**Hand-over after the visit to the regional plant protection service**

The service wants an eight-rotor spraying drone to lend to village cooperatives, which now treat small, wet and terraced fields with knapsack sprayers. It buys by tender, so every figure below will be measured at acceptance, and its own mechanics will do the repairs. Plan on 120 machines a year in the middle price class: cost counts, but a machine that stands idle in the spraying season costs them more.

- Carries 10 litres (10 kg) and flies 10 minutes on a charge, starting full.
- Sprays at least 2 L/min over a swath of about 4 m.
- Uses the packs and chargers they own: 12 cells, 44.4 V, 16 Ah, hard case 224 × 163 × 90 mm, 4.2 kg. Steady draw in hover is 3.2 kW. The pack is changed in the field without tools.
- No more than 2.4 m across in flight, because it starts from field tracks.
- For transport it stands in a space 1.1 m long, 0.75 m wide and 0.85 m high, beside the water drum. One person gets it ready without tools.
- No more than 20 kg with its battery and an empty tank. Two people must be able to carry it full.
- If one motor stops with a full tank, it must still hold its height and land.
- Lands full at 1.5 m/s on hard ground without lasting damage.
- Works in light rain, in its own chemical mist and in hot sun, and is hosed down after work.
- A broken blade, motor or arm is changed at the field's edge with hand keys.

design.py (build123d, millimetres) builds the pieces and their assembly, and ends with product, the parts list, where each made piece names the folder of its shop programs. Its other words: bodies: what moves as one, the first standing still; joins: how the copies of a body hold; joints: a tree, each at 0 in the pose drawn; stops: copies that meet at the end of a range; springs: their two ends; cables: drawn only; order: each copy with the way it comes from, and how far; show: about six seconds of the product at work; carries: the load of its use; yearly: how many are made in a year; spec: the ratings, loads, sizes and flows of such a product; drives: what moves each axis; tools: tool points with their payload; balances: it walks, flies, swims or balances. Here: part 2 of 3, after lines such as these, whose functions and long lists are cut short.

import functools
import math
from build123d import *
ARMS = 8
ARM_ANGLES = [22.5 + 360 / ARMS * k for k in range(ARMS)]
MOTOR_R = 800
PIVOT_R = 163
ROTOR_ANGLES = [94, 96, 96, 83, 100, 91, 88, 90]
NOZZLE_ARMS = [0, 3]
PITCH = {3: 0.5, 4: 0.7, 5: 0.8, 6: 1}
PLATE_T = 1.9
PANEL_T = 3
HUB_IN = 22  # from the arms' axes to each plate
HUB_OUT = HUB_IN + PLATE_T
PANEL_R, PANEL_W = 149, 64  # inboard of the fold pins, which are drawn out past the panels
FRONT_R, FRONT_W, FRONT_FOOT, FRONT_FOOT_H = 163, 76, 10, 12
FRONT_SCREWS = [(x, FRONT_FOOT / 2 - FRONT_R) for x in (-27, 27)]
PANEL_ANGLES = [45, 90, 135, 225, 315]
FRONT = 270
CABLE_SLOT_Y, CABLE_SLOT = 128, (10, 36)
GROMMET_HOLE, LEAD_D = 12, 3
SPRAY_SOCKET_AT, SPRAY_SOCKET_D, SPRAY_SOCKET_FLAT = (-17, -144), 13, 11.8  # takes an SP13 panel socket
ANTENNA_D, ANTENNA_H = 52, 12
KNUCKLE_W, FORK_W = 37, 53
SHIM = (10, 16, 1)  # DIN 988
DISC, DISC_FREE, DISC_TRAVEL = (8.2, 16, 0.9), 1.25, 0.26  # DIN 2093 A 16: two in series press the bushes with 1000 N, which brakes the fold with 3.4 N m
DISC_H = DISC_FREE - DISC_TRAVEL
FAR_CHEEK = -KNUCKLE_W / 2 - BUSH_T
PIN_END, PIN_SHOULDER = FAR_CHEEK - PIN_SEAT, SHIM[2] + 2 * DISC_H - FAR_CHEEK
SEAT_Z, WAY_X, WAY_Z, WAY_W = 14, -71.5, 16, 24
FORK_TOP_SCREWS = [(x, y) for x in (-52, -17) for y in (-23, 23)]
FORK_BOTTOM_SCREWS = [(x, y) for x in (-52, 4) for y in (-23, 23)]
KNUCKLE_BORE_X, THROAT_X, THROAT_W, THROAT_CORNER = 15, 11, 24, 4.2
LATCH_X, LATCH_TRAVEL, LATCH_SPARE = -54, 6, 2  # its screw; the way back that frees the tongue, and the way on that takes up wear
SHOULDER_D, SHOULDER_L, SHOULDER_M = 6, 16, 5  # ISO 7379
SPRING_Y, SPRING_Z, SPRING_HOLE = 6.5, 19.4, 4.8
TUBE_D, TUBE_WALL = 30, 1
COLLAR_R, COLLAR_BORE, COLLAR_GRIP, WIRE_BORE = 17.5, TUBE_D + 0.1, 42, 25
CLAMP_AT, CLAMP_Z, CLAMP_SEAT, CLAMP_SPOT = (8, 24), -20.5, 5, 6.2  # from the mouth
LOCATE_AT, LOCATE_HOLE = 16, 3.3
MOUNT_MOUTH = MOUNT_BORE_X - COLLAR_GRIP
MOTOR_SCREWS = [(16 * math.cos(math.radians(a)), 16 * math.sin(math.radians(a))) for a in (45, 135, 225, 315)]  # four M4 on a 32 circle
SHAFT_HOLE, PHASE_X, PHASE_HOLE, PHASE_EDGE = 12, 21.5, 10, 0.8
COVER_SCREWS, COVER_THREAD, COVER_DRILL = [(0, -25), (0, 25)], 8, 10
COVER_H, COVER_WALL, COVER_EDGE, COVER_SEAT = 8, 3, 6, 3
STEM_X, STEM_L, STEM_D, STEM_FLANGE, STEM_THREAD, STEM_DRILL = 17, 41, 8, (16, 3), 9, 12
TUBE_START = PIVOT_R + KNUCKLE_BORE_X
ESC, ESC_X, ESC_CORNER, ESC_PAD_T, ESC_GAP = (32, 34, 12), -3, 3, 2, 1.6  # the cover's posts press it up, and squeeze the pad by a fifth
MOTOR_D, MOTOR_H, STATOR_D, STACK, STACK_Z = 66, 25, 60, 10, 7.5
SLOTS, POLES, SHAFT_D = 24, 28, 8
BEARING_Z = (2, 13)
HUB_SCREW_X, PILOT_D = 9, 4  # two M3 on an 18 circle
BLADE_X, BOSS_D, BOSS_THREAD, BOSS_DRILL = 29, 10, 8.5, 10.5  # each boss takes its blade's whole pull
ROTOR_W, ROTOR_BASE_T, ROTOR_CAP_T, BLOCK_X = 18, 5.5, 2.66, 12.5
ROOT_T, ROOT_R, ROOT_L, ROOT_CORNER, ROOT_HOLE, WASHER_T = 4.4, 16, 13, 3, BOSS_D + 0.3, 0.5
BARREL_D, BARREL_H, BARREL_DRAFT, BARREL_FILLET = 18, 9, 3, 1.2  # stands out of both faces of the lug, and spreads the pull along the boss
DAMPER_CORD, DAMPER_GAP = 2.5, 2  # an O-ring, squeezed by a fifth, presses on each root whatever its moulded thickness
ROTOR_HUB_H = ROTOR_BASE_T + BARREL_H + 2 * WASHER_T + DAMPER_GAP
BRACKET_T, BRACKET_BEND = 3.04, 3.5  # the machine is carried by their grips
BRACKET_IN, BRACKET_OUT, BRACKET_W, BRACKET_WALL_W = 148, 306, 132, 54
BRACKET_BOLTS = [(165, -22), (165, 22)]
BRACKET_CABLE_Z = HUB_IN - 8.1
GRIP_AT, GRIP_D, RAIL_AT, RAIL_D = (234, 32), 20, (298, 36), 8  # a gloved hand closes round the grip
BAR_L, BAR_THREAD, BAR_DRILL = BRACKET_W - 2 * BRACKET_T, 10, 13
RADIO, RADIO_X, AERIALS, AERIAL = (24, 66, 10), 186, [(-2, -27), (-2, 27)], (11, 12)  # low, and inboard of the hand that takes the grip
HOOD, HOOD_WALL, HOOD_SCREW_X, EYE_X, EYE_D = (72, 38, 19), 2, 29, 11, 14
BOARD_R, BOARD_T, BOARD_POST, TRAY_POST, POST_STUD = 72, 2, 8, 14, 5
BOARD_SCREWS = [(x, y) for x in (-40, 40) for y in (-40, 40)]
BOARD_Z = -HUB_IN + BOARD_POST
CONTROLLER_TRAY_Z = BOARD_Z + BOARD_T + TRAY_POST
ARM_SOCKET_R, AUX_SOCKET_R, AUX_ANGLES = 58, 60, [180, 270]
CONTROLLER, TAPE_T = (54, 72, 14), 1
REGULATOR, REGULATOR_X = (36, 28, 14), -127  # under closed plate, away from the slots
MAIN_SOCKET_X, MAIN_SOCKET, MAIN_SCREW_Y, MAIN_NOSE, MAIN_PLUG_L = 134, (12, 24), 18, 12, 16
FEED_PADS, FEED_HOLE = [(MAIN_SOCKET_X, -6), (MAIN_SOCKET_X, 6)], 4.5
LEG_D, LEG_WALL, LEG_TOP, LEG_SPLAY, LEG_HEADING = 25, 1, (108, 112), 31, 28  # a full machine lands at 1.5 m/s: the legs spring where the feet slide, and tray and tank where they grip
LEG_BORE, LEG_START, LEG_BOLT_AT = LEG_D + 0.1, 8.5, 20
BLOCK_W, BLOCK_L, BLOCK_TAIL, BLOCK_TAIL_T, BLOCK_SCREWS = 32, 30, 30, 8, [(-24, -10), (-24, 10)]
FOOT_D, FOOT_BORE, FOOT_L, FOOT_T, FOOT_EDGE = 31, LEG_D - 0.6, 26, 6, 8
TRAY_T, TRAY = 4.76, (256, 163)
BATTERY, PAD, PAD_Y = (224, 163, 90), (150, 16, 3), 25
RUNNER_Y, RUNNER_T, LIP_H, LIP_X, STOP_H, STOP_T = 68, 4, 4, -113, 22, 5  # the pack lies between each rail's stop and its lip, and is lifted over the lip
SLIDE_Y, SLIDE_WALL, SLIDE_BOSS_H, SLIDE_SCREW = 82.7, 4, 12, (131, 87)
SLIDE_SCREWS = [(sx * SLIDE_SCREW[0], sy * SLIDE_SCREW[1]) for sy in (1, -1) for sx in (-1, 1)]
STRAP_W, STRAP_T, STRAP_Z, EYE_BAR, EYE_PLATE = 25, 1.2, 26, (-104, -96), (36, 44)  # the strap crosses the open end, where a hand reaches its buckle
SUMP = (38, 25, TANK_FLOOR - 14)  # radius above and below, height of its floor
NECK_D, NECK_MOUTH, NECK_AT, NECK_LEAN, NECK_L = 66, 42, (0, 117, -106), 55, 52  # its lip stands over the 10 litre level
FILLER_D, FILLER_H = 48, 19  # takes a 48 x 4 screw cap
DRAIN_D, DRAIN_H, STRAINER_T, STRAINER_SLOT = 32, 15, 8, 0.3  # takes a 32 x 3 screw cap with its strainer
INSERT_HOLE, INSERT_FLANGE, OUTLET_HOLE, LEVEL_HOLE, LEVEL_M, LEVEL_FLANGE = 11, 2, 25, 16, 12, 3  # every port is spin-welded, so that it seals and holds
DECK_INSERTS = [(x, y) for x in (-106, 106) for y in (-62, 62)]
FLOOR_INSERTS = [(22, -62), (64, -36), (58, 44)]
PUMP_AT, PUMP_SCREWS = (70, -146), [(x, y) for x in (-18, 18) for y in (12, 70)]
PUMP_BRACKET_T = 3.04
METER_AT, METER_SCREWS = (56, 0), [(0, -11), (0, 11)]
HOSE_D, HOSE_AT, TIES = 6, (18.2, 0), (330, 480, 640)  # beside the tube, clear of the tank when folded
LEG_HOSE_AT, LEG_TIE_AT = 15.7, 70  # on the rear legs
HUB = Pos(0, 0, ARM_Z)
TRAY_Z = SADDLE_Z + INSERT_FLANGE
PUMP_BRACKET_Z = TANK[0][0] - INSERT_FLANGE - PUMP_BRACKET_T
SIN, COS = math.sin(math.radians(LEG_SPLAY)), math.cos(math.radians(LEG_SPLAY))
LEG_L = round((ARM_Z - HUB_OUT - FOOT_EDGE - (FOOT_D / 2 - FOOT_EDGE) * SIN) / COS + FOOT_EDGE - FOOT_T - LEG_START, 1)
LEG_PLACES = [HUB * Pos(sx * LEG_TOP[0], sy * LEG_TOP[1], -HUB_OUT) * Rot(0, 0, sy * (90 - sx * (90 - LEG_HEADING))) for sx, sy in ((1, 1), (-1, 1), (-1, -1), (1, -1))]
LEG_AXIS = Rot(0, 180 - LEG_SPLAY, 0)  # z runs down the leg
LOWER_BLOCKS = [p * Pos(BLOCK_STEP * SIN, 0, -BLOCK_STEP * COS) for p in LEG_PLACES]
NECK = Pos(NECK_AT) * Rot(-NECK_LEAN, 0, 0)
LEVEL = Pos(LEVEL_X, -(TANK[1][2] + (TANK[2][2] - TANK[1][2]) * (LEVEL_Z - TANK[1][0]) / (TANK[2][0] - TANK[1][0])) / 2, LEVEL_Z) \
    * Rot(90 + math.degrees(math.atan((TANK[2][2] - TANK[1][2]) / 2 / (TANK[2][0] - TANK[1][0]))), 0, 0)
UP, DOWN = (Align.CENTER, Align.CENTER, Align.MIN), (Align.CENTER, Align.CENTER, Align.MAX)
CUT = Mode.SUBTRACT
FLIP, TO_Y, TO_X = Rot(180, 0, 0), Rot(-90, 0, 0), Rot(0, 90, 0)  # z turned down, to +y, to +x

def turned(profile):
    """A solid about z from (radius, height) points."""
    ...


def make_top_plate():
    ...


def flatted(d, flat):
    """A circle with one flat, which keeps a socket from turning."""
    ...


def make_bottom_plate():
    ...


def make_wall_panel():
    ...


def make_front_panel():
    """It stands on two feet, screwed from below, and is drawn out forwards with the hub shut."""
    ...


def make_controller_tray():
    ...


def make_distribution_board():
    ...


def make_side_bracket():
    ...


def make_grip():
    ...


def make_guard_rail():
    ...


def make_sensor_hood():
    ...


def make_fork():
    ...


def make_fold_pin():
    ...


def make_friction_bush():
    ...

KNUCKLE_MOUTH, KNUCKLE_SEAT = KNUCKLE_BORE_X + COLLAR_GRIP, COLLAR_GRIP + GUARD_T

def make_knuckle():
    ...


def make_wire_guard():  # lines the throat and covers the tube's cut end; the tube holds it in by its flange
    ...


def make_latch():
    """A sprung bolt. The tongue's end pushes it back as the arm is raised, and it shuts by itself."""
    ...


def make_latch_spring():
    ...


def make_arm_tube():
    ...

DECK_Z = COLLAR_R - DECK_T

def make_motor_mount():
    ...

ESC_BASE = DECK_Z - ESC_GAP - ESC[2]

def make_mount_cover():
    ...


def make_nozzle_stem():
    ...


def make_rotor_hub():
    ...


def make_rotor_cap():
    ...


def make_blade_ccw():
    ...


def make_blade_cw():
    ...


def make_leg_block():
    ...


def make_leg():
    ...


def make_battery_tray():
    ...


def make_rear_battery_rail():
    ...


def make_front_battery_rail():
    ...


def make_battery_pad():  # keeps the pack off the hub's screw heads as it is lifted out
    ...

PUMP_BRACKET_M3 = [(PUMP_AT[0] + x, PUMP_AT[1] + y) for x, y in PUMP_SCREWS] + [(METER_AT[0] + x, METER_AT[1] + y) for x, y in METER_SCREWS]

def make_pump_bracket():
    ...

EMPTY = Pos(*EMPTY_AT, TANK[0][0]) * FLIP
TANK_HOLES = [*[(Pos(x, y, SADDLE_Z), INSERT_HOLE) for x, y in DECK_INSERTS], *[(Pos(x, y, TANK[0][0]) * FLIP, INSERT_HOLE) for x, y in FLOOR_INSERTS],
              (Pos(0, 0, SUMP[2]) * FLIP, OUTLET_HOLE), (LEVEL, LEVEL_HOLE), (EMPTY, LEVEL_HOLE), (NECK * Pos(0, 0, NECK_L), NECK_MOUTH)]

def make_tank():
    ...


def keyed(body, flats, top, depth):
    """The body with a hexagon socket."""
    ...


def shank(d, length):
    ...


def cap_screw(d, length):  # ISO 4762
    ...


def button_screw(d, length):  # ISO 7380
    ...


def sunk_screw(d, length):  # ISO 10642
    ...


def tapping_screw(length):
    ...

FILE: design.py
def make_shoulder_screw():  # ISO 7379
    r, top = SHOULDER_D / 2, SHOULDER_L + 4.5
    return keyed(turned([*shank(SHOULDER_M, 9.5), (SHOULDER_M / 2, -2.4), (1.9, -2.4), (1.9, 0), (r, 0), (r, SHOULDER_L), (5, SHOULDER_L), (5, top - 0.4), (4.6, top), (0, top)]), 3, top, 2.4)


def make_disc_spring():  # DIN 2093, as fitted
    bore, outside, t = DISC
    return turned([(outside / 2, 0), (outside / 2, t), (bore / 2, DISC_H), (bore / 2, DISC_H - t)])


def ring(bore, outside, height):
    return turned([(bore / 2, 0), (outside / 2, 0), (outside / 2, height), (bore / 2, height)])


def make_blade_damper():
    with BuildPart() as damper:
        Torus((BOSS_D + DAMPER_CORD) / 2, DAMPER_CORD / 2)
    return damper.part


def lock_nut(d):  # ISO 10511
    flats = {3: 5.5, 4: 7}[d]
    with BuildPart() as nut:
        with BuildSketch():
            RegularPolygon(flats / 2, 6, major_radius=False)
        extrude(amount=0.8 * d)
        Cylinder(0.46 * flats, d + 1, align=UP)
        Hole(d / 2)
    return nut.part


def standoff(length, stud=0):
    with BuildPart() as post:
        with BuildSketch():
            RegularPolygon(2.75, 6, major_radius=False)
        extrude(amount=length)
        with Locations((0, 0, length)):
            Cylinder(1.5, min(length, 8), align=DOWN, mode=CUT)
        if stud:
            Cylinder(1.5, stud, align=DOWN)
    return post.part


def make_wall_grommet():
    with BuildPart() as rubber:
        with Locations((0, 0, 1), (0, 0, -4)):
            Cylinder(8, 2)
        fillet(rubber.edges(), 0.8)
        Cylinder(GROMMET_HOLE / 2, 3, align=DOWN)
        Hole(LEAD_D / 2)
    return rubber.part


def make_blind_grommet():
    w, length = CABLE_SLOT
    with BuildPart() as rubber:
        for z, grow, height, mode in ((0, 3, 1.5, Mode.ADD), (-PLATE_T, 0, PLATE_T, Mode.ADD), (-PLATE_T - 1.5, 3, 1.5, Mode.ADD), (-5, -4, 5.5, CUT)):
            with BuildSketch(Plane.XY.offset(z)):
                SlotOverall(length + grow, w + grow, rotation=90)
            extrude(amount=height, mode=mode)
    return rubber.part


def make_slot_grommet():
    """The same, its membrane pierced to grip one lead."""
    blind = make_blind_grommet()
    with BuildPart() as rubber:
        add(blind)
        Hole(LEAD_D / 2)
    return rubber.part


SPRAY_SHANK, SPRAY_FLANGE, SPRAY_NOSE, SPRAY_PLUG_L = 8, 2.5, 10, 42


def make_spray_socket():
    r, shank = SPRAY_SOCKET_D / 2, flatted(SPRAY_SOCKET_D, SPRAY_SOCKET_FLAT)
    body = turned([(0, 0), (9.5, 0), (9.5, -SPRAY_FLANGE), (r, -SPRAY_FLANGE), (r, -SPRAY_NOSE), (4.5, -SPRAY_NOSE), (4.5, -SPRAY_FLANGE), (0, -SPRAY_FLANGE)])
    with BuildPart() as shell:
        add(body)
        extrude(shank, amount=SPRAY_SHANK)
    return shell.part


def make_socket_nut():
    with BuildPart() as nut:
        with BuildSketch():
            RegularPolygon(8, 6, major_radius=False)
        extrude(amount=3.5)
        Hole(SPRAY_SOCKET_D / 2)
    return nut.part


def make_spray_plug():
    r = SPRAY_SOCKET_D / 2
    return turned([(0, -3), (4.4, -3), (4.4, -SPRAY_NOSE), (r, -SPRAY_NOSE), (r, -3), (9.4, -3), (9.4, -14), (7.5, -15), (7.5, -30), (4.5, -SPRAY_PLUG_L), (0, -SPRAY_PLUG_L)])


def slab(size, corner, edge=0):
    with BuildPart() as box:
        with BuildSketch():
            RectangleRounded(size[0], size[1], corner)
        extrude(amount=size[2])
        if edge:
            fillet(box.edges().group_by(Axis.Z)[-1], edge)
    return box.part


def make_motor_base():
    body = turned([(30, 0), (30, 2.5), (20, 2.5), (19, 5), (11, 5), (11, 18), (8, 18), (8, BEARING_Z[1]), (7, BEARING_Z[1]), (7, BEARING_Z[0] + 5), (8, BEARING_Z[0] + 5), (8, 0)])
    with BuildPart() as base:
        add(body)
        with Locations(*MOTOR_SCREWS):
            Hole(2)
        with Locations((PHASE_X, 0)):
            Hole(4.5)
    return base.part


def make_motor_stator():
    with BuildPart() as stator:
        with BuildSketch(Plane.XY.offset(STACK_Z)):
            Circle(STATOR_D / 2)
            Circle(STATOR_D / 2 - 1.2, mode=CUT)
            with PolarLocations(STATOR_D / 2, SLOTS, 180 / SLOTS):
                Rectangle(4, 1.6, mode=CUT)
            with PolarLocations(24.2, SLOTS):
                Rectangle(10, 2.4)
            Circle(20)
            Circle(11, mode=CUT)
        extrude(amount=STACK)
    return stator.part


def make_motor_winding():
    with BuildPart() as winding:
        with PolarLocations(24.5, SLOTS):
            with Locations((0, 0, STACK_Z + STACK / 2)):
                Box(7, 5.2, STACK + 4)
                Box(7, 2.4, STACK, mode=CUT)
        with BuildSketch(Plane.XY.offset(STACK_Z - 3)):  # the links between the coils
            Circle(25.5)
            Circle(23, mode=CUT)
        extrude(amount=1)
    return winding.part


def make_motor_bell():
    r, s = MOTOR_D / 2, SHAFT_D / 2
    body = turned([(0, 0.6), (5.2, 0.6), (5.2, 2), (s, 2), (s, 18), (5.2, 18), (5.2, 18.6), (13, 18.6), (14, 21.5), (r - 1.2, 20.5), (r - 1.2, 3.5), (r, 3.5), (r, 21), (r - 2, 23), (13, MOTOR_H - 0.5),
                   (13, MOTOR_H), (PILOT_D / 2, MOTOR_H), (PILOT_D / 2, MOTOR_H + 3.5), (PILOT_D / 2 - 0.5, MOTOR_H + 4), (0, MOTOR_H + 4)])
    with BuildPart() as bell:
        add(body)
        with BuildSketch(Plane.XY.offset(19)):
            with PolarLocations(22, 6, 30):
                SlotOverall(15, 6, rotation=90)
        extrude(amount=10, mode=CUT)
        with Locations(*[(s * HUB_SCREW_X, 0, MOTOR_H) for s in (-1, 1)]):
            Cylinder(1.5, 6, align=DOWN, mode=CUT)
    return bell.part


def make_motor_magnets():
    with BuildPart() as magnets:
        with BuildSketch(Plane.XY.offset(STACK_Z - 0.5)):
            Circle(MOTOR_D / 2 - 1.2)
            Circle(STATOR_D / 2 + 0.3, mode=CUT)
            with PolarLocations(STATOR_D / 2, POLES):
                Rectangle(3, 1, mode=CUT)
        extrude(amount=STACK + 1)
    return magnets.part


def make_antenna():
    with BuildPart() as puck:
        Cylinder(ANTENNA_D / 2, ANTENNA_H, align=UP)
        fillet(puck.edges().group_by(Axis.Z)[-1], 5)
    return puck.part


def make_range_finder():
    with BuildPart() as finder:
        Box(44, 24, 10, align=UP)
        with GridLocations(2 * EYE_X, 0, 2, 1):
            Cylinder(EYE_D / 2 + 1.5, HOOD[2] - HOOD_WALL - 1.5, align=UP)
            Cylinder(EYE_D / 2, HOOD[2] + 0.5, align=UP)
    return finder.part


SMA_D, SMA_L, SMA_PITCH = 6.35, 5, 0.706  # SMA, 1/4-36


def make_radio():
    body = slab(RADIO, 3, 1.5)
    with BuildPart() as radio:
        add(body)
        with Locations(*[(x, y, RADIO[2]) for x, y in AERIALS]):
            Cylinder(SMA_D / 2, SMA_L, align=UP)
    return radio.part


def make_radio_antenna():
    with BuildPart() as stub:
        Cylinder(AERIAL[0] / 2, AERIAL[1], align=UP)
        fillet(stub.edges().group_by(Axis.Z)[-1], 3)
        Cylinder(SMA_D / 2, SMA_L + 1, align=UP, mode=CUT)
    return stub.part


PLUG_GRIP = 0.04  # by which a plug is tight in its socket


def plug_shape(length, w, h, grow=0.0):
    """The keyed section of an XT plug, along +x."""
    with BuildPart() as plug:
        with BuildSketch(Plane.YZ) as section:
            Rectangle(w + grow, h + grow)
            chamfer(section.vertices().sort_by(Axis.X)[:2], h / 4)
        extrude(amount=length)
    return plug.part


def socket(length, w, h):
    body, mouth = plug_shape(length, w, h), plug_shape(7, w, h, -2.4)
    with BuildPart() as shell:
        add(body)
        with Locations((length - 7, 0)):
            add(mouth, mode=CUT)
    return shell.part


def plug(length, w, h):
    body, nose = plug_shape(length, w, h), plug_shape(7, w, h, PLUG_GRIP - 2.4)
    with BuildPart() as shell:
        add(body)
        with Locations((-7, 0)):
            add(nose)
    return shell.part


def main_key(grow=0.0):
    """The battery connector's section: two cut corners let it mate one way only."""
    with BuildSketch() as section:
        Rectangle(8 + grow, 20 + grow)
        chamfer(section.vertices().sort_by(Axis.Y)[-2:], 2.5)
    return section.sketch


def make_battery_socket():
    mouth, end = main_key(), -MAIN_SOCKET[1] / 2
    with BuildPart() as shell:
        with BuildSketch():
            SlotCenterToCenter(2 * MAIN_SCREW_Y, MAIN_SOCKET[0] + 2, rotation=90)
        extrude(amount=BOARD_POST - 2)
        with BuildSketch(Plane.XY.offset(-MAIN_NOSE)):
            RectangleRounded(*MAIN_SOCKET, 3)
        extrude(amount=MAIN_NOSE + BOARD_POST)
        with BuildSketch(Plane.XY.offset(-MAIN_NOSE)):
            add(mouth)
        extrude(amount=9, mode=CUT)
        with BuildSketch(Plane.YZ):  # the barb for the plug's latch
            Polygon((end, 0.5 - MAIN_NOSE), (end, 2.5 - MAIN_NOSE), (end - 0.7, 2.5 - MAIN_NOSE), align=None)
        extrude(amount=3, both=True)
        with Locations(*[(0, y, BOARD_POST) for x, y in FEED_PADS]):
            Cylinder(FEED_HOLE / 2 - 0.15, BOARD_T + 1.5, align=UP)
        with GridLocations(0, 2 * MAIN_SCREW_Y, 1, 2):
            Hole(1.5)
    return shell.part


def make_battery_plug():
    nose, end = main_key(PLUG_GRIP), -MAIN_SOCKET[1] / 2
    with BuildPart() as shell:
        with BuildSketch():
            RectangleRounded(*MAIN_SOCKET, 3)
        extrude(amount=-MAIN_PLUG_L)
        extrude(nose, amount=9)
        with BuildSketch(Plane.YZ):  # the latch
            Polygon((end, -MAIN_PLUG_L), (end, 3 - MAIN_PLUG_L), (end - 1, 3 - MAIN_PLUG_L), (end - 1, 2.55), (end - 0.05, 2.55), (end - 1, 5.5), (end - 2.2, 5.5), (end - 2.2, -MAIN_PLUG_L), align=None)
        extrude(amount=3, both=True)
    return shell.part


def make_battery():
    with BuildPart() as pack:
        Box(*BATTERY, align=UP)
        fillet(pack.edges().filter_by(Axis.X), 6)
    return pack.part


def make_battery_strap():
    """It is looped round the rails' eyes, and draws the pack against its stops."""
    end, bar = -BATTERY[0] / 2, (sum(EYE_BAR) / 2, SLIDE_Y + SLIDE_WALL / 2)
    with BuildPart() as strap:
        with BuildSketch():
            with Locations((end - STRAP_T, 0)):
                RectangleRounded(bar[0] - end + STRAP_T, 2 * SLIDE_Y, STRAP_T, align=(Align.MIN, Align.CENTER))
            with Locations((end, 0)):
                Rectangle(*BATTERY[:2], align=(Align.MIN, Align.CENTER), mode=CUT)
            with Locations(*[(bar[0], s * bar[1]) for s in (-1, 1)]):
                RectangleRounded(EYE_BAR[1] - EYE_BAR[0] + 2 * STRAP_T, SLIDE_WALL + 2 * STRAP_T, STRAP_T)
                Rectangle(EYE_BAR[1] - EYE_BAR[0], SLIDE_WALL, mode=CUT)
            with Locations((end - STRAP_T, 40)):  # the buckle
                Rectangle(3, 16, align=(Align.MAX, Align.CENTER))
        extrude(amount=STRAP_W / 2, both=True)
    return strap.part


def make_foot():
    with BuildPart() as foot:
        with Locations((0, 0, FOOT_T)):
            Cylinder(FOOT_D / 2, FOOT_L + FOOT_T, align=DOWN)
        fillet(foot.edges().group_by(Axis.Z)[-1], FOOT_EDGE)
        Cylinder(FOOT_BORE / 2, FOOT_L, align=DOWN, mode=CUT)
    return foot.part


def make_tank_insert():
    r = INSERT_HOLE / 2
    return turned([(0, -10), (r - 0.5, -10), (r, -9.5), (r, 0), (10, 0), (10, INSERT_FLANGE), (2.5, INSERT_FLANGE), (2.5, -8), (0, -8)])


G14 = 13.16  # G1/4 pipe thread


def make_tank_outlet():
    r, pilot = DRAIN_D / 2, OUTLET_HOLE / 2
    return turned([(pilot - 2, -4), (pilot, -4), (pilot, 0), (r + 3, 0), (r + 3, 3), (r, 3), (r, DRAIN_H), (pilot - 2, DRAIN_H)])


def make_strainer():
    """It unscrews by hand, to be rinsed and to drain the tank."""
    r, cage, top = DRAIN_D / 2, OUTLET_HOLE / 2 - 3.5, -DRAIN_H - 14
    body = turned([(0, top), (cage, top), (cage, 0), (r, 0), (r, 4 - DRAIN_H), (r + 3.5, 4 - DRAIN_H), (r + 3.5, STRAINER_T - 3), (r, STRAINER_T), (G14 / 2, STRAINER_T), (G14 / 2, 0), (cage - 1.5, 0),
                   (cage - 1.5, top + 1.5), (0, top + 1.5)])
    with BuildPart() as strainer:
        add(body)
        with Locations((0, 0, top / 2)):
            with PolarLocations(cage - 0.75, 30):
                Box(2, STRAINER_SLOT, -top - 4, mode=CUT)
        with PolarLocations(r + 4.5, 10):
            Cylinder(2, 30, mode=CUT)
    return strainer.part


ELBOW_H, ELBOW_REACH = 15.5, 23.5


def make_outlet_elbow():
    with BuildPart() as elbow:
        with BuildSketch():
            RegularPolygon(8, 6, major_radius=False)
        extrude(amount=5.5)
        Cylinder(G14 / 2, 7, align=DOWN)
        Cylinder(7, ELBOW_H + 7.5, align=UP)
        with Locations(Pos(0, 0, ELBOW_H) * TO_X):
            Cylinder(6.5, ELBOW_REACH, align=UP)
            Cylinder(2.8, ELBOW_REACH, align=UP, mode=CUT)
        with Locations((0, 0, ELBOW_H + 3)):
            Cylinder(3, 30, align=DOWN, mode=CUT)
    return elbow.part


def make_sensor_port():
    return turned([(LEVEL_M / 2, -9), (LEVEL_HOLE / 2, -9), (LEVEL_HOLE / 2, 0), (11, 0), (11, LEVEL_FLANGE), (LEVEL_M / 2, LEVEL_FLANGE)])


def make_level_sensor():
    return turned([(0, -20), (4.5, -15), (4.5, -12), (LEVEL_M / 2, -12), (LEVEL_M / 2, 0), (9, 0), (9, 5), (5, 5), (4, 11), (0, 11)])


def make_filler_neck():
    r, pilot = FILLER_D / 2, NECK_MOUTH / 2
    return turned([(pilot - 2.5, -5), (pilot, -5), (pilot, 0), (r + 3, 0), (r + 3, 3), (r, 3), (r, FILLER_H), (pilot - 2.5, FILLER_H)])


def make_tank_cap():
    r = FILLER_D / 2
    body = turned([(0, 0), (r, 0), (r, -14), (r + 4, -14), (r + 4, 2), (r + 2, 4), (6, 4), (5, 7), (0, 7)])
    with BuildPart() as cap:
        add(body)
        with PolarLocations(r + 5.5, 12):
            Cylinder(3, 40, mode=CUT)
        Hole(0.5)  # vent
    return cap.part


PUMP_AXIS_Z, PUMP_PORT, PUMP_PORT_Z, PUMP_HEAD_L = -24, 23, -42, 38


def make_pump_body():
    with BuildPart() as pump:
        with BuildSketch(Plane.XZ) as head:  # two diaphragm chambers side by side
            with Locations((0, -20)):
                RectangleRounded(52, 40, 8)
            with Locations((-15.5, -36), (15.5, -36)):
                RectangleRounded(30, 40, 11)
        extrude(amount=-PUMP_HEAD_L)
        with Locations(Pos(0, PUMP_HEAD_L, PUMP_AXIS_Z) * TO_Y):
            Cylinder(17, 52, align=UP)
        with Locations((0, PUMP_SCREWS[1][1], 0)):
            Box(46, 12, 12, align=DOWN)
        with Locations((15.5, PUMP_HEAD_L - 10, -54)):  # the bypass valve's cap
            Cylinder(5, 5, align=DOWN)
        with Locations(*[Pos(s * PUMP_PORT, PUMP_HEAD_L, PUMP_PORT_Z) * TO_Y for s in (-1, 1)]):
            Cylinder(5.5, 12, align=UP)
        with Locations(*[Pos(s * PUMP_PORT, 8, PUMP_PORT_Z) * TO_Y for s in (-1, 1)]):
            Cylinder(3, PUMP_HEAD_L + 4, align=UP, mode=CUT)
        with Locations((0, 12, PUMP_PORT_Z)):
            Box(2 * PUMP_PORT + 6, 12, 10, mode=CUT)
        with Locations(Pos(0, 0, PUMP_AXIS_Z) * TO_Y):
            add(turned([(0, 6), (2.5, 6), (2.5, 14), (9, 14), (9, 30), (2.5, 30), (2.5, 45), (10.4, 45), (10.4, 79), (2.5, 79), (2.5, 90), (0, 90)]), mode=CUT)
        with Locations(*PUMP_SCREWS):
            Cylinder(1.5, 7, align=DOWN, mode=CUT)
    return pump.part


def make_pump_rotor():
    with BuildPart() as rotor:
        add(turned([(0, 6), (2.5, 6), (2.5, 45), (4, 45), (4, 46), (10, 46), (10, 78), (4, 78), (4, 79), (2.5, 79), (2.5, 90), (0, 90)]))
        with Locations((1.5, 0, 22)):  # the eccentric that works the diaphragms
            Cylinder(7, 10)
    return rotor.part


def make_y_piece():
    with BuildPart() as fitting:
        with Locations(TO_Y):
            Cylinder(3 + PLUG_GRIP / 2, 9, align=DOWN)
        with BuildSketch(Plane.XZ):
            SlotCenterToCenter(11, 11, rotation=90)
        extrude(amount=-22)
        with Locations(Pos(0, 6, 0) * TO_Y):
            Cylinder(2, 20, align=DOWN, mode=CUT)
            Box(4, 15, 4, mode=CUT)
            with GridLocations(0, 11, 1, 2):
                Cylinder(2, 20, align=UP, mode=CUT)
    return fitting.part


METER_Z = -32


def make_flow_meter():
    with BuildPart() as meter:
        Cylinder(16, 40, align=DOWN)
        with Locations(Pos(0, 0, METER_Z) * TO_Y):
            Cylinder(6, 56)
            Cylinder(3, 56, mode=CUT)
        with Locations(*METER_SCREWS):
            Cylinder(1.5, 7, align=DOWN, mode=CUT)
    return meter.part


NOZZLE_Z, NOZZLE_INLET = -11, -17


def make_nozzle():
    body = turned([(0, 7), (2, 7), (2, 0), (7, 0), (7, -20), (8.5, -20), (8.5, -27), (4.5, -29), (3.5, -37), (0.5, -37), (0.5, -35), (2, -33), (2, NOZZLE_Z + 3), (0, NOZZLE_Z + 3)])
    with BuildPart() as nozzle:
        add(body)
        with Locations(Pos(0, 0, NOZZLE_Z) * TO_X):  # the anti-drip valve outboard, the hose's socket inboard
            with Locations((0, 0, 4)):
                Cylinder(6, 10, align=UP)
            with Locations((0, 0, 13)):
                Cylinder(9, 12, align=UP)
            with Locations((0, 0, -4)):
                Cylinder(5.5, -NOZZLE_INLET - 4, align=DOWN)
            with Locations((0, 0, 18)):
                Cylinder(1.9, 40, align=DOWN, mode=CUT)
    return nozzle.part


def hose_tie(tube_d, hose_at, width):
    y, z = hose_at
    lean = math.acos((tube_d - HOSE_D) / 2 / math.hypot(y, z))
    turns = [math.atan2(z, y) + s * lean for s in (-1, 1)]
    with BuildPart() as tie:
        for grow, mode in ((1.2, Mode.ADD), (0, CUT)):
            big, small = tube_d / 2 + grow, HOSE_D / 2 + 0.1 + grow
            with BuildSketch(Plane.YZ):
                Circle(big)
                with Locations(hose_at):
                    Circle(small)
                Polygon(*[(y + small * math.cos(t), z + small * math.sin(t)) for t in turns], *[(big * math.cos(t), big * math.sin(t)) for t in turns[::-1]], align=None)
            extrude(amount=width / 2, both=True, mode=mode)
    return tie.part


# ======================================================================== Places

ARM = [HUB * Rot(0, 0, a) for a in ARM_ANGLES]
PIVOT = [p * Pos(PIVOT_R, 0, 0) for p in ARM]
TIP = [p * Pos(MOTOR_R, 0, 0) for p in ARM]
MOTOR = [p * Pos(0, 0, COLLAR_R) for p in TIP]
BELL = [p * Rot(0, 0, a) for p, a in zip(MOTOR, ROTOR_ANGLES)]
ROTOR = [p * Pos(0, 0, MOTOR_H) for p in BELL]
ROOT = [p * Rot(0, 0, a) * Pos(BLADE_X, 0, ROTOR_BASE_T + WASHER_T + BARREL_H / 2) for p in ROTOR for a in (0, 180)]
COLLARS = [c for p, t in zip(PIVOT, TIP) for c in ((p * Pos(KNUCKLE_MOUTH, 0, 0), -1), (t * Pos(MOUNT_MOUTH, 0, 0), 1))]
SPRINGS = [p * Pos(WAY_X, s * SPRING_Y, SPRING_Z) * TO_X for p in PIVOT for s in (-1, 1)]
STEM = [TIP[k] * Pos(STEM_X, 0, -COLLAR_R - COVER_H) for k in NOZZLE_ARMS]
UPRIGHT = Rot(90, 0, 0) * Rot(0, 90, 0)  # x across, y up, z outward
PANEL = {a: HUB * Rot(0, 0, a) * Pos(FRONT_R if a == FRONT else PANEL_R, 0, 0) * UPRIGHT for a in PANEL_ANGLES + [FRONT]}
SIDE = [HUB, HUB * Rot(0, 0, 180)]
RADIOS = [p * Pos(RADIO_X, 0, BRACKET_T - HUB_IN) for p in SIDE]
FLOOR = HUB * Pos(0, 0, -HUB_IN)
UNDER = HUB * Pos(0, 0, -HUB_OUT)
BOARD_TOP = BOARD_Z + BOARD_T
XT60, XT30 = (17, 15.5, 8), (13, 10, 5)
ARM_SOCKET = [p * Pos(ARM_SOCKET_R, 0, BOARD_TOP + XT60[2] / 2) for p in ARM]
AUX_SOCKET = [HUB * Rot(0, 0, a) * Pos(AUX_SOCKET_R + 2, 0, BOARD_TOP + XT30[2] / 2) for a in AUX_ANGLES]
CONTROLLER_Z = CONTROLLER_TRAY_Z + PANEL_T + TAPE_T
LEG = [p * LEG_AXIS for p in LEG_PLACES]
LEG_TIES = [p * Rot(0, 0, a) * Pos(0, 0, LEG_TIE_AT) * TO_X for p, a in zip(LEG, (0, 180))]  # x runs up the leg, y to the rear
LEG_BOLTS = [p * Pos(LEG_BOLT_AT * SIN, 0, -LEG_BOLT_AT * COS) for p in LEG_PLACES + LOWER_BLOCKS]
DECK = HUB * Pos(0, 0, TRAY_Z + TRAY_T)
MAIN_PLUG = FLOOR * Pos(MAIN_SOCKET_X, 0, -MAIN_NOSE)
SPRAY_SOCKET = UNDER * Pos(*SPRAY_SOCKET_AT)
SENSORS = [HUB * LEVEL, HUB * EMPTY]
PUMP = HUB * Pos(*PUMP_AT, PUMP_BRACKET_Z)
METER = HUB * Pos(*METER_AT, PUMP_BRACKET_Z)
OUTLET = HUB * Pos(0, 0, SUMP[2]) * FLIP
ELBOW = OUTLET * Pos(0, 0, DRAIN_H + STRAINER_T) * Rot(0, 0, -90)
Y_PIECE = PUMP * Pos(PUMP_PORT, PUMP_HEAD_L + 12, PUMP_PORT_Z)

if __name__ == "__main__":
    fork, knuckle, latch, tube, mount, cover = make_fork(), make_knuckle(), make_latch(), make_arm_tube(), make_motor_mount(), make_mount_cover()
    rotor_hub, rotor_cap, blade_cw, blade_ccw, stem = make_rotor_hub(), make_rotor_cap(), make_blade_cw(), make_blade_ccw(), make_nozzle_stem()
    panel, bracket, grip, rail, block, leg, pad = make_wall_panel(), make_side_bracket(), make_grip(), make_guard_rail(), make_leg_block(), make_leg(), make_battery_pad()
    base, stator, winding, bell, magnets, bearing = make_motor_base(), make_motor_stator(), make_motor_winding(), make_motor_bell(), make_motor_magnets(), ring(SHAFT_D, 16, 5)
    esc, esc_pad, radio, foot, insert, nozzle, tie = slab(ESC, ESC_CORNER), slab((*ESC[:2], ESC_PAD_T), ESC_CORNER), make_radio(), make_foot(), make_tank_insert(), make_nozzle(), hose_tie(TUBE_D, HOSE_AT, 4.8)
    leg_tie, damper, port, sensor, aerial = hose_tie(LEG_D, (LEG_HOSE_AT, 0), 3.6), make_blade_damper(), make_sensor_port(), make_level_sensor(), make_radio_antenna()
    pin, bush, shim, disc, guard, spring, pin_screw = make_fold_pin(), make_friction_bush(), ring(*SHIM), make_disc_spring(), make_wire_guard(), make_latch_spring(), sunk_screw(5, 12)

    m3x5, m3x6, m3x8, m3x10, m3x25, m4x10, m4x12, m5x12 = (button_screw(*size) for size in ((3, 5), (3, 6), (3, 8), (3, 10), (3, 25), (4, 10), (4, 12), (5, 12)))
    clamp_screw, cover_screw, leg_bolt, motor_screw, shoulder = cap_screw(3, 12), cap_screw(3, 10), cap_screw(4, 40), sunk_screw(4, 8), make_shoulder_screw()
    hood_screw, rail_screw = tapping_screw(9.5), tapping_screw(13)
    blade_washer, nut3, nut4 = ring(ROOT_HOLE, 16, WASHER_T), lock_nut(3), lock_nut(4)
    low_post, high_post, wall_grommet = standoff(BOARD_POST), standoff(TRAY_POST, POST_STUD), make_wall_grommet()
    arm_socket, arm_plug, aux_socket, aux_plug = socket(*XT60), plug(9, *XT60[1:]), socket(*XT30), plug(7, *XT30[1:])
    assembly = Compound(children=[
        UNDER * make_bottom_plate(),  # Bottom plate-1
        HUB * Pos(0, 0, HUB_IN) * make_top_plate(),  # Top plate-1
        *[PANEL[a] * panel for a in PANEL_ANGLES],  # Wall panel
        PANEL[FRONT] * make_front_panel(),  # Front panel-1
        PANEL[FRONT] * Pos(0, 0, PANEL_T) * make_sensor_hood(),  # Sensor hood-1
        PANEL[FRONT] * Pos(0, 0, PANEL_T) * make_range_finder(),  # Range finder-1
        *[PANEL[FRONT] * Pos(s * HOOD_SCREW_X, 0, 0) * FLIP * hood_screw for s in (-1, 1)],  # Hood screw
        *[UNDER * Pos(x, y) * FLIP * hood_screw for x, y in FRONT_SCREWS],  # Front screw
        HUB * Pos(0, 0, HUB_OUT) * make_antenna(),  # Satellite antenna-1
        *[p * bracket for p in SIDE],  # Side bracket
        *[p * Pos(GRIP_AT[0], -BAR_L / 2, GRIP_AT[1]) * TO_Y * grip for p in SIDE],  # Grip
        *[p * Pos(RAIL_AT[0], -BAR_L / 2, RAIL_AT[1]) * TO_Y * rail for p in SIDE],  # Guard rail
        *[p * Pos(x, s * BRACKET_W / 2, z) * Rot(-90 * s, 0, 0) * m4x12 for p in SIDE for s in (-1, 1) for x, z in (GRIP_AT, RAIL_AT)],  # Grip screw, thread lock
        *[p * Pos(x, y, -HUB_OUT) * FLIP * m3x10 for p in SIDE for x, y in BRACKET_BOLTS],  # Bracket bolt
        *[p * Pos(x, y, BRACKET_T - HUB_IN) * nut3 for p in SIDE for x, y in BRACKET_BOLTS],  # Bracket nut
        *[p * Pos(BRACKET_IN + BRACKET_T / 2 + 1.5, 0, BRACKET_CABLE_Z) * TO_X * wall_grommet for p in SIDE],  # Wall grommet
        HUB * Pos(0, -CABLE_SLOT_Y, HUB_OUT) * make_slot_grommet(),  # Slot grommet-1
        HUB * Pos(0, CABLE_SLOT_Y, HUB_OUT) * make_blind_grommet(),  # Blind grommet-1
        SPRAY_SOCKET * make_spray_socket(),  # Spray socket-1
        SPRAY_SOCKET * Pos(0, 0, PLATE_T) * make_socket_nut(),  # Socket nut-1
        SPRAY_SOCKET * make_spray_plug(),  # Spray plug-1
        RADIOS[0] * radio,  # Data radio-1
        RADIOS[1] * radio,  # Control receiver-1
        *[p * Pos(x, y, RADIO[2]) * aerial for p in RADIOS for x, y in AERIALS],  # Radio antenna
        *[FLOOR * Pos(x, y) * low_post for x, y in BOARD_SCREWS],  # Board standoff
        *[UNDER * Pos(x, y) * FLIP * m3x6 for x, y in BOARD_SCREWS],  # Board screw, thread lock
        HUB * Pos(0, 0, BOARD_Z) * make_distribution_board(),  # Distribution board-1
        *[HUB * Pos(x, y, BOARD_TOP) * high_post for x, y in BOARD_SCREWS],  # Tray standoff
        HUB * Pos(0, 0, CONTROLLER_TRAY_Z) * make_controller_tray(),  # Controller tray-1
        *[HUB * Pos(x, y, CONTROLLER_TRAY_Z + PANEL_T) * m3x8 for x, y in BOARD_SCREWS],  # Controller tray screw, thread lock
        HUB * Pos(0, 0, CONTROLLER_Z - TAPE_T) * slab((CONTROLLER[0] - 4, CONTROLLER[1] - 4, TAPE_T), 3),  # Damping tape-1
        HUB * Pos(0, 0, CONTROLLER_Z) * slab(CONTROLLER, 4, 1.5),  # Flight controller-1
        FLOOR * Pos(REGULATOR_X, 0) * slab(REGULATOR, 3, 1.5),  # Regulator-1
        *[p * arm_socket for p in ARM_SOCKET],  # Arm socket
        *[p * Pos(XT60[0], 0) * arm_plug for p in ARM_SOCKET],  # Arm plug
        *[p * aux_socket for p in AUX_SOCKET],  # Aux socket
        *[p * Pos(XT30[0], 0) * aux_plug for p in AUX_SOCKET],  # Aux plug
        FLOOR * Pos(MAIN_SOCKET_X, 0) * make_battery_socket(),  # Battery socket-1
        MAIN_PLUG * make_battery_plug(),  # Battery plug-1
        *[UNDER * Pos(MAIN_SOCKET_X, s * MAIN_SCREW_Y) * FLIP * m3x6 for s in (-1, 1)],  # Socket screw, thread lock
        *[p * fork for p in PIVOT],  # Fork
        *[p * Pos(x, y, HUB_OUT) * m3x8 for p in PIVOT for x, y in FORK_TOP_SCREWS],  # Top screw, thread lock
        *[p * Pos(x, y, -HUB_OUT) * FLIP * m3x8 for p in PIVOT for x, y in FORK_BOTTOM_SCREWS],  # Bottom screw, thread lock
        *[p * TO_Y * pin for p in PIVOT],  # Fold pin
        *[p * Pos(0, -FORK_W / 2, 0) * Rot(90, 0, 0) * pin_screw for p in PIVOT],  # Pin screw, thread lock
        *[p * Pos(0, s * KNUCKLE_W / 2, 0) * Rot(-90 * s, 0, 0) * bush for p in PIVOT for s in (-1, 1)],  # Friction bush
        *[p * Pos(0, -FAR_CHEEK, 0) * TO_Y * shim for p in PIVOT],  # Shim ring
        *[p * Pos(0, PIN_SHOULDER + (s - 1) * DISC_H, 0) * Rot(90 * s, 0, 0) * disc for p in PIVOT for s in (-1, 1)],  # Disc spring
        *[p * latch for p in PIVOT],  # Latch
        *[p * spring for p in SPRINGS],  # Latch spring
        *[p * Pos(LATCH_X, 0, WAY_Z) * shoulder for p in PIVOT],  # Latch screw, thread lock
        *[p * knuckle for p in PIVOT],  # Knuckle
        *[p * Pos(KNUCKLE_BORE_X, 0, 0) * TO_X * guard for p in PIVOT],  # Wire guard
        *[p * Pos(TUBE_START, 0, 0) * tube for p in ARM],  # Arm tube
        *[p * mount for p in TIP],  # Motor mount
        *[p * Pos(s * x, CLAMP_SEAT, CLAMP_Z) * TO_Y * clamp_screw for p, s in COLLARS for x in CLAMP_AT],  # Clamp screw, thread lock
        *[p * Pos(s * LOCATE_AT, KNUCKLE_W / 2, 0) * TO_Y * m3x5 for p, s in COLLARS],  # Locating screw, thread lock
        *[p * base for p in MOTOR],  # Motor base
        *[p * stator for p in MOTOR],  # Motor stator
        *[p * winding for p in MOTOR],  # Motor winding
        *[p * Pos(0, 0, z) * bearing for p in MOTOR for z in BEARING_Z],  # Motor bearing
        *[p * bell for p in BELL],  # Motor bell
        *[p * magnets for p in BELL],  # Motor magnets
        *[p * Pos(x, y, DECK_Z) * FLIP * motor_screw for p in TIP for x, y in MOTOR_SCREWS],  # Motor screw, thread lock
        *[p * Pos(ESC_X, 0, DECK_Z - ESC_GAP) * esc_pad for p in TIP],  # Thermal pad
        *[p * Pos(ESC_X, 0, ESC_BASE) * esc for p in TIP],  # Speed controller
        *[p * Pos(0, 0, -COLLAR_R) * cover for p in TIP],  # Mount cover
        *[p * Pos(x, y, -COLLAR_R - COVER_SEAT) * FLIP * cover_screw for p in TIP for x, y in COVER_SCREWS],  # Cover screw, thread lock
        *[p * rotor_hub for p in ROTOR],  # Rotor hub
        *[p * Pos(0, 0, ROTOR_HUB_H) * rotor_cap for p in ROTOR],  # Rotor cap
        *[p * Pos(s * HUB_SCREW_X, 0, ROTOR_HUB_H + ROTOR_CAP_T) * m3x25 for p in ROTOR for s in (1, -1)],  # Rotor screw, thread lock
        *[p * Pos(s * BLADE_X, 0, ROTOR_HUB_H + ROTOR_CAP_T) * m3x10 for p in ROTOR for s in (1, -1)],  # Pivot screw, thread lock
        *[p * Pos(0, 0, z) * blade_washer for p in ROOT for z in (-BARREL_H / 2 - WASHER_T, BARREL_H / 2)],  # Pivot washer
        *[p * Pos(0, 0, BARREL_H / 2 + WASHER_T + DAMPER_GAP / 2) * damper for p in ROOT],  # Blade damper
        *[p * blade_cw for i, p in enumerate(ROOT) if i // 2 % 2 == 0],  # Propeller blade CW
        *[p * blade_ccw for i, p in enumerate(ROOT) if i // 2 % 2 == 1],  # Propeller blade CCW
        *[p * stem for p in STEM],  # Nozzle stem
        *[p * Pos(0, 0, COVER_WALL) * m4x10 for p in STEM],  # Stem screw, thread lock
        *[p * Pos(0, 0, -STEM_L) * nozzle for p in STEM],  # Spray nozzle
        *[ARM[k] * Pos(r, 0, 0) * Rot(0, 0, 180 * (k > 0)) * tie for k in NOZZLE_ARMS for r in TIES],  # Hose tie
        *[p * block for p in LEG_PLACES + LOWER_BLOCKS],  # Leg block
        *[p * Pos(u, v, PLATE_T) * m5x12 for p in LEG_PLACES for u, v in BLOCK_SCREWS],  # Block screw, thread lock
        *[p * Pos(u, v, -BLOCK_TAIL_T - TRAY_T) * FLIP * m5x12 for p in LOWER_BLOCKS for u, v in BLOCK_SCREWS],  # Block screw, thread lock
        *[p * Pos(0, 0, LEG_START) * leg for p in LEG],  # Leg
        *[p * Pos(0, 0, LEG_START + LEG_L) * foot for p in LEG],  # Foot
        *[p * Pos(0, BLOCK_W / 2, 0) * TO_Y * leg_bolt for p in LEG_BOLTS],  # Leg bolt
        *[p * Pos(0, -BLOCK_W / 2, 0) * Rot(90, 0, 0) * nut4 for p in LEG_BOLTS],  # Leg nut
        *[p * leg_tie for p in LEG_TIES],  # Leg tie
        HUB * Pos(0, 0, TRAY_Z) * make_battery_tray(),  # Battery tray-1
        DECK * make_rear_battery_rail(),  # Rear battery rail-1
        DECK * make_front_battery_rail(),  # Front battery rail-1
        *[HUB * Pos(x, y, TRAY_Z) * FLIP * rail_screw for x, y in SLIDE_SCREWS],  # Rail screw
        *[UNDER * Pos(0, s * PAD_Y, -PAD[2]) * pad for s in (-1, 1)],  # Battery pad
        DECK * Pos(0, 0, RUNNER_T) * make_battery(),  # Battery-1
        DECK * Pos(0, 0, STRAP_Z) * make_battery_strap(),  # Battery strap-1
        HUB * make_tank(),  # Tank-1
        *[HUB * p * insert for p, d in TANK_HOLES if d == INSERT_HOLE],  # Tank insert
        *[DECK * Pos(x, y) * m5x12 for x, y in DECK_INSERTS],  # Tank screw, thread lock
        *[HUB * Pos(x, y, PUMP_BRACKET_Z) * FLIP * m5x12 for x, y in FLOOR_INSERTS],  # Tank screw, thread lock
        HUB * NECK * Pos(0, 0, NECK_L) * make_filler_neck(),  # Filler neck-1
        HUB * NECK * Pos(0, 0, NECK_L + FILLER_H) * make_tank_cap(),  # Tank cap-1
        OUTLET * make_tank_outlet(),  # Tank outlet-1
        OUTLET * Pos(0, 0, DRAIN_H) * make_strainer(),  # Strainer-1
        ELBOW * make_outlet_elbow(),  # Outlet elbow-1
        *[p * port for p in SENSORS],  # Sensor port
        *[p * Pos(0, 0, LEVEL_FLANGE) * sensor for p in SENSORS],  # Level sensor
        HUB * Pos(0, 0, PUMP_BRACKET_Z) * make_pump_bracket(),  # Pump bracket-1
        PUMP * make_pump_body(),  # Pump body-1
        PUMP * Pos(0, 0, PUMP_AXIS_Z) * TO_Y * make_pump_rotor(),  # Pump rotor-1
        Y_PIECE * make_y_piece(),  # Y piece-1
        METER * make_flow_meter(),  # Flow meter-1
        *[HUB * Pos(x, y, PUMP_BRACKET_Z + PUMP_BRACKET_T) * m3x8 for x, y in PUMP_BRACKET_M3],  # Pump screw, thread lock
    ])


# ======================================================================== Product

def n(name, *numbers):
    return [f"{name}-{k}" for k in numbers]


def every(name, count):
    return n(name, *range(1, count + 1))


def of(name, k, each=1):
    """The copies that belong to arm k, counted from 0."""
    return n(name, *range(k * each + 1, (k + 1) * each + 1))


def locked(name):
    return name + ", thread lock"


def blade(i):
    return f"Propeller blade {'CCW' if i // 2 % 2 else 'CW'}-{i // 4 * 2 + i % 2 + 1}"


def blade_body(i):
    return f"blade {i // 2 + 1}{'ab'[i % 2]}"


def made(name, material, finish, **more):
    return {name: {"folder": name.lower().replace(" ", "_"), "material": material, "finish": finish, **more}}


def bought(name, what, material=None, finish=None, grams=None, **more):
    return {name: {"bought": what, **{key: value for key, value in (("material", material), ("finish", finish), ("grams", grams)) if value}, **more}}


def thread(male, d, start, end, pitch=None):
    return {"male": male, "d": d, "pitch": pitch or PITCH[d], "from": list(start), "to": list(end)}


def holes(d, places, top, bottom):
    return [thread(False, d, (x, y, top), (x, y, bottom)) for x, y in places]


ALU, HARD_ALU, LAMINATE, NYLON = "aluminium 6061-T6", "aluminium 7075-T6", "phenolic laminate", "PA6-GF30"
GREY, BLACK, NAVY, ORANGE, PALE = (f"{colour} anodised aluminium" for colour in ("#34363f", "#1c1f30", "#2b3050", "#d9822b", "#e4e4f0"))
DARK = "#2b3050 plastic"
MOTOR_NAME = "brushless outrunner motor 6010, 150 KV, 44.4 V, 24 slots, 28 poles, on two 688 ball bearings"
PUMP_NAME = "diaphragm pump with brushless motor 44.4 V 45 W, driver, sensor ports, FKM valves and a bypass valve that opens at 4 bar, 3.5 L/min"
SMA_STUDS = [thread(True, SMA_D, (x, y, RADIO[2]), (x, y, RADIO[2] + SMA_L), SMA_PITCH) for x, y in AERIALS]
STAINLESS = {"material": "stainless steel 304", "finish": "stainless steel"}
pieces = {
    **made("Bottom plate", HARD_ALU, GREY), **made("Top plate", HARD_ALU, GREY), **made("Wall panel", LAMINATE, "black plastic"), **made("Front panel", "PA12", "black plastic"),
    **made("Controller tray", LAMINATE, "black plastic"), **made("Sensor hood", "PA12", "white plastic"), **made("Side bracket", "aluminium 5052-H32", PALE),
    **made("Grip", "acetal (POM)", "black plastic"), **made("Guard rail", ALU, BLACK), **made("Distribution board", "FR4", "green plastic"),
    **made("Fork", ALU, ORANGE), **made("Latch", ALU, ORANGE), **made("Knuckle", ALU, BLACK), **made("Arm tube", ALU, NAVY), **made("Motor mount", ALU, BLACK),
    **made("Fold pin", "stainless steel 303", "stainless steel"), **made("Friction bush", LAMINATE, "brown plastic"), **made("Latch spring", **STAINLESS), **made("Wire guard", "PA12", "black plastic"),
    **made("Mount cover", NYLON, DARK), **made("Rotor hub", ALU, BLACK), **made("Rotor cap", ALU, BLACK), **made("Propeller blade CW", NYLON, DARK), **made("Propeller blade CCW", NYLON, DARK),
    **made("Nozzle stem", ALU, "aluminium"), **made("Leg block", ALU, BLACK), **made("Leg", HARD_ALU, "aluminium"), **made("Battery tray", HARD_ALU, "aluminium"), **made("Battery pad", "foam", "black rubber"),
    **made("Rear battery rail", "PA12", "white plastic"), **made("Front battery rail", "PA12", "white plastic"), **made("Pump bracket", ALU, BLACK), **made("Tank", "HDPE", "#eceaf6 plastic"),
    **bought("Motor base", MOTOR_NAME, "aluminium 7075", BLACK, 30, threads=holes(4, MOTOR_SCREWS, 0, 5)),
    **bought("Motor stator", MOTOR_NAME, "silicon steel", "steel", 95), **bought("Motor winding", MOTOR_NAME, "copper", "copper", 62), **bought("Motor bearing", MOTOR_NAME, "bearing steel", "steel", 4),
    **bought("Motor bell", MOTOR_NAME, "aluminium and steel", BLACK, 68, threads=holes(3, [(-HUB_SCREW_X, 0), (HUB_SCREW_X, 0)], MOTOR_H, MOTOR_H - 6)),
    **bought("Motor magnets", MOTOR_NAME, "neodymium", "nickel", 22),
    **bought("Speed controller", "brushless speed controller 44.4 V 40 A, potted, with plugs for supply, signal and phases", "aluminium", "black plastic", 34),
    **bought("Thermal pad", "thermal gap pad 32 x 34 x 2, adhesive on one side", "silicone", "grey plastic", 4), **bought("Damping tape", "double-sided foam tape 50 x 68 x 1", "acrylic foam", "grey plastic", 2),
    **bought("Flight controller", "agricultural flight controller 5 V 3 W with gyroscopes, accelerometers and barometer, 8 motor outputs, sealed case", "aluminium", "black paint", 87),
    **bought("Regulator", "power module 44.4 V to 5 V 5 A with voltage sensing, potted", "aluminium", "black paint", 40),
    **bought("Satellite antenna", "GNSS receiver and compass 5 V 0.5 W, self-adhesive", "ASA", "white plastic", 35),
    **bought("Range finder", "laser range finder 5 V 1 W, two lenses, self-adhesive", "PC", "black plastic", 30),
    **bought("Data radio", "telemetry radio 5 V 1 W, sealed, self-adhesive", "ASA", "white plastic", 24, threads=SMA_STUDS),
    **bought("Control receiver", "radio control receiver 5 V 0.3 W, sealed, self-adhesive", "ASA", "white plastic", 16, threads=SMA_STUDS),
    **bought("Radio antenna", "stub antenna 2.4 GHz, SMA", "ASA", "black plastic", 3, threads=[thread(False, SMA_D, (0, 0, 0), (0, 0, SMA_L + 1), SMA_PITCH)]),
    **bought("Arm socket", "XT60PW socket 60 A", "PA6", "yellow plastic", 4), **bought("Arm plug", "XT60 plug 60 A", "PA6", "yellow plastic", 4),
    **bought("Aux socket", "XT30PW socket 15 A", "PA6", "yellow plastic", 1.5), **bought("Aux plug", "XT30 plug 15 A", "PA6", "yellow plastic", 1.5),
    **bought("Battery socket", "keyed two-pole anti-spark board socket 150 A with flange", "PA6", "black plastic", 18, threads=holes(3, [(0, -MAIN_SCREW_Y), (0, MAIN_SCREW_Y)], 0, BOARD_POST - 2)),
    **bought("Battery plug", "keyed two-pole anti-spark angle plug 150 A with latch", "PA6", "black plastic", 14),
    **bought("Spray socket", "waterproof panel socket SP13, 9 pins, 125 V 3 A", "PA6", "black plastic", 5, threads=[thread(True, SPRAY_SOCKET_D, (0, 0, SPRAY_SHANK), (0, 0, 0), 1), thread(True, SPRAY_SOCKET_D, (0, 0, -SPRAY_NOSE), (0, 0, -SPRAY_FLANGE), 1)]),
    **bought("Socket nut", "panel nut M13x1 for SP13", "PA6", "black plastic", 1, threads=[thread(False, SPRAY_SOCKET_D, (0, 0, 0), (0, 0, 3.5), 1)]),
    **bought("Spray plug", "waterproof cable plug SP13 with screw ring, 9 pins, 125 V 3 A", "PA6", "black plastic", 9, threads=[thread(False, SPRAY_SOCKET_D, (0, 0, -3), (0, 0, -SPRAY_NOSE), 1)]),
    **bought("Battery", "lithium polymer battery 12S 44.4 V 16 Ah in a hard case, with protection board and thermistor", "ABS", "dark grey plastic", 4200),
    **bought("Battery strap", "hook-and-loop cinch strap 25 x 450 with buckle", "fabric", "black fabric", 9, flexible=True),
    **bought("Pump body", PUMP_NAME, "PP", "black plastic", 290, threads=holes(3, PUMP_SCREWS, 0, -7)), **bought("Pump rotor", PUMP_NAME, "stainless steel", "steel", 80),
    **bought("Flow meter", "Hall flow meter 5 V, 0.3 to 6 L/min, 8 mm push-in", "acetal", "black plastic", 40, threads=holes(3, METER_SCREWS, 0, -7)),
    **bought("Y piece", "plug-in Y fitting, 6 mm tube", "acetal", "black plastic", 6),
    **bought("Outlet elbow", "push-in elbow G1/4, 8 mm tube, acetal", "acetal", "black plastic", 12, threads=[thread(True, G14, (0, 0, 0), (0, 0, -7), 1.337)]),
    **bought("Tank outlet", "spin-weld drain neck 32 x 3", "HDPE", "white plastic", 8, threads=[thread(True, DRAIN_D, (0, 0, DRAIN_H), (0, 0, 3), 3)]),
    **bought("Strainer", "screw-on suction strainer 32 x 3 with gasket, 0.3 mm slots (50 mesh), G1/4 outlet", "PP", "black plastic", 13,
             threads=[thread(False, DRAIN_D, (0, 0, 4 - DRAIN_H), (0, 0, 0), 3), thread(False, G14, (0, 0, STRAINER_T), (0, 0, 0), 1.337)]),
    **bought("Tank insert", "spin-weld tank boss with a blind stainless M5 insert", "HDPE", "white plastic", 4, threads=holes(5, [(0, 0)], INSERT_FLANGE, -8)),
    **bought("Filler neck", "spin-weld filler neck 48 x 4", "HDPE", "white plastic", 14, threads=[thread(True, FILLER_D, (0, 0, FILLER_H), (0, 0, 3), 4)]),
    **bought("Tank cap", "vented screw cap 48 x 4 with gasket", "PP", "black plastic", 20, threads=[thread(False, FILLER_D, (0, 0, 0), (0, 0, -14), 4)]),
    **bought("Level sensor", "optical level sensor 5 V, M12x1, with seal", "PPSU", "black plastic", 8, threads=[thread(True, LEVEL_M, (0, 0, 0), (0, 0, -12), 1)]),
    **bought("Sensor port", "spin-weld tank port with a stainless M12x1 insert", "HDPE", "white plastic", 6, threads=[thread(False, LEVEL_M, (0, 0, LEVEL_FLANGE), (0, 0, -9), 1)]),
    **bought("Spray nozzle", "flat spray tip 110-03 with a 50 mesh tip strainer under its cap and a spring-loaded anti-drip check, 6 mm push-in", "acetal", "black plastic", 16, threads=[thread(True, 4, (0, 0, 0), (0, 0, 7))]),
    **bought("Hose tie", "cable tie 4.8 x 200, nylon, 220 N", "PA6", "black plastic", 1, flexible=True),
    **bought("Leg tie", "cable tie 3.6 x 140, nylon, 180 N", "PA6", "black plastic", 0.6, flexible=True),
    **bought("Foot", "rubber ferrule for 25 mm tube", "rubber EPDM", "light grey rubber", 13),
    **bought("Wall grommet", "rubber grommet for a 12 mm hole, 12 x 3, 3 mm panel", "rubber", "black rubber", 1),
    **bought("Slot grommet", "oval membrane grommet for a 36 x 10 slot, for a 3 mm lead", "rubber EPDM", "black rubber", 1),
    **bought("Blind grommet", "oval blind grommet for a 36 x 10 slot", "rubber EPDM", "black rubber", 1),
    **bought("Board standoff", "brass board pillar M3 x 8, tapped through", "brass", "brass", 1, threads=holes(3, [(0, 0)], 0, BOARD_POST)),
    **bought("Tray standoff", "brass board pillar M3 x 14 with a 5 mm stud", "brass", "brass", 3, threads=[*holes(3, [(0, 0)], TRAY_POST, TRAY_POST - 8), thread(True, 3, (0, 0, 0), (0, 0, -POST_STUD))]),
    **bought(locked("Latch screw"), "shoulder screw 6 x 16, M5, ISO 7379, stainless", "stainless steel", "stainless steel", 7.3, threads=[thread(True, SHOULDER_M, (0, 0, -2.4), (0, 0, -9.5))]),
    **bought("Pivot washer", "ptfe washer 10.3 x 16 x 0.5", "PTFE", "white plastic", 0.13), **bought("Blade damper", "ORING 10x2.5", "rubber EPDM", "black rubber"),
    **bought("Shim ring", "shim ring 10 x 16 x 1, stainless, DIN 988", **STAINLESS, grams=1),
    **bought("Disc spring", "disc spring DIN 2093 A, 16 x 8.2 x 0.9, stainless, 1010 N", "stainless spring steel 301", "stainless steel", 1.05),
    **bought("Hood screw", "TAPPING 2.9x9.5"), **bought("Front screw", "TAPPING 2.9x9.5"), **bought("Rail screw", "TAPPING 2.9x13"), **bought("Bracket bolt", "ISO7380 M3x10"), **bought("Bracket nut", "ISO10511 M3"), **bought("Leg bolt", "ISO4762 M4x40"), **bought("Leg nut", "ISO10511 M4"),
    **{locked(name): {"bought": size, "material": "stainless steel 304", "finish": "blackened steel"} for name, size in {
        "Grip screw": "ISO7380 M4x12", "Board screw": "ISO7380 M3x6", "Controller tray screw": "ISO7380 M3x8", "Socket screw": "ISO7380 M3x6", "Top screw": "ISO7380 M3x8", "Bottom screw": "ISO7380 M3x8",
        "Clamp screw": "ISO4762 M3x12", "Locating screw": "ISO7380 M3x5", "Motor screw": "ISO10642 M4x8", "Cover screw": "ISO4762 M3x10", "Rotor screw": "ISO7380 M3x25", "Pivot screw": "ISO7380 M3x10",
        "Stem screw": "ISO7380 M4x10", "Pin screw": "ISO10642 M5x12", "Block screw": "ISO7380 M5x12", "Tank screw": "ISO7380 M5x12", "Pump screw": "ISO7380 M3x8"}.items()},
}

bodies, joints, stops, drives, joins, order = {"frame": ["Bottom plate-1"]}, [], [], [], [], []
ABOVE, BELOW = [0, 0, 1], [0, 0, -1]
BLADES_IN = {blade_body(i): -85 if i % 2 else 85 for i in range(2 * ARMS)}  # laid along their arms
springs, arm_ends = [], []


def put(copies, side=None, travel=30, **more):
    return {"put": [copies] if isinstance(copies, str) else copies, **({"from": side, "travel": travel} if side else {}), **more}
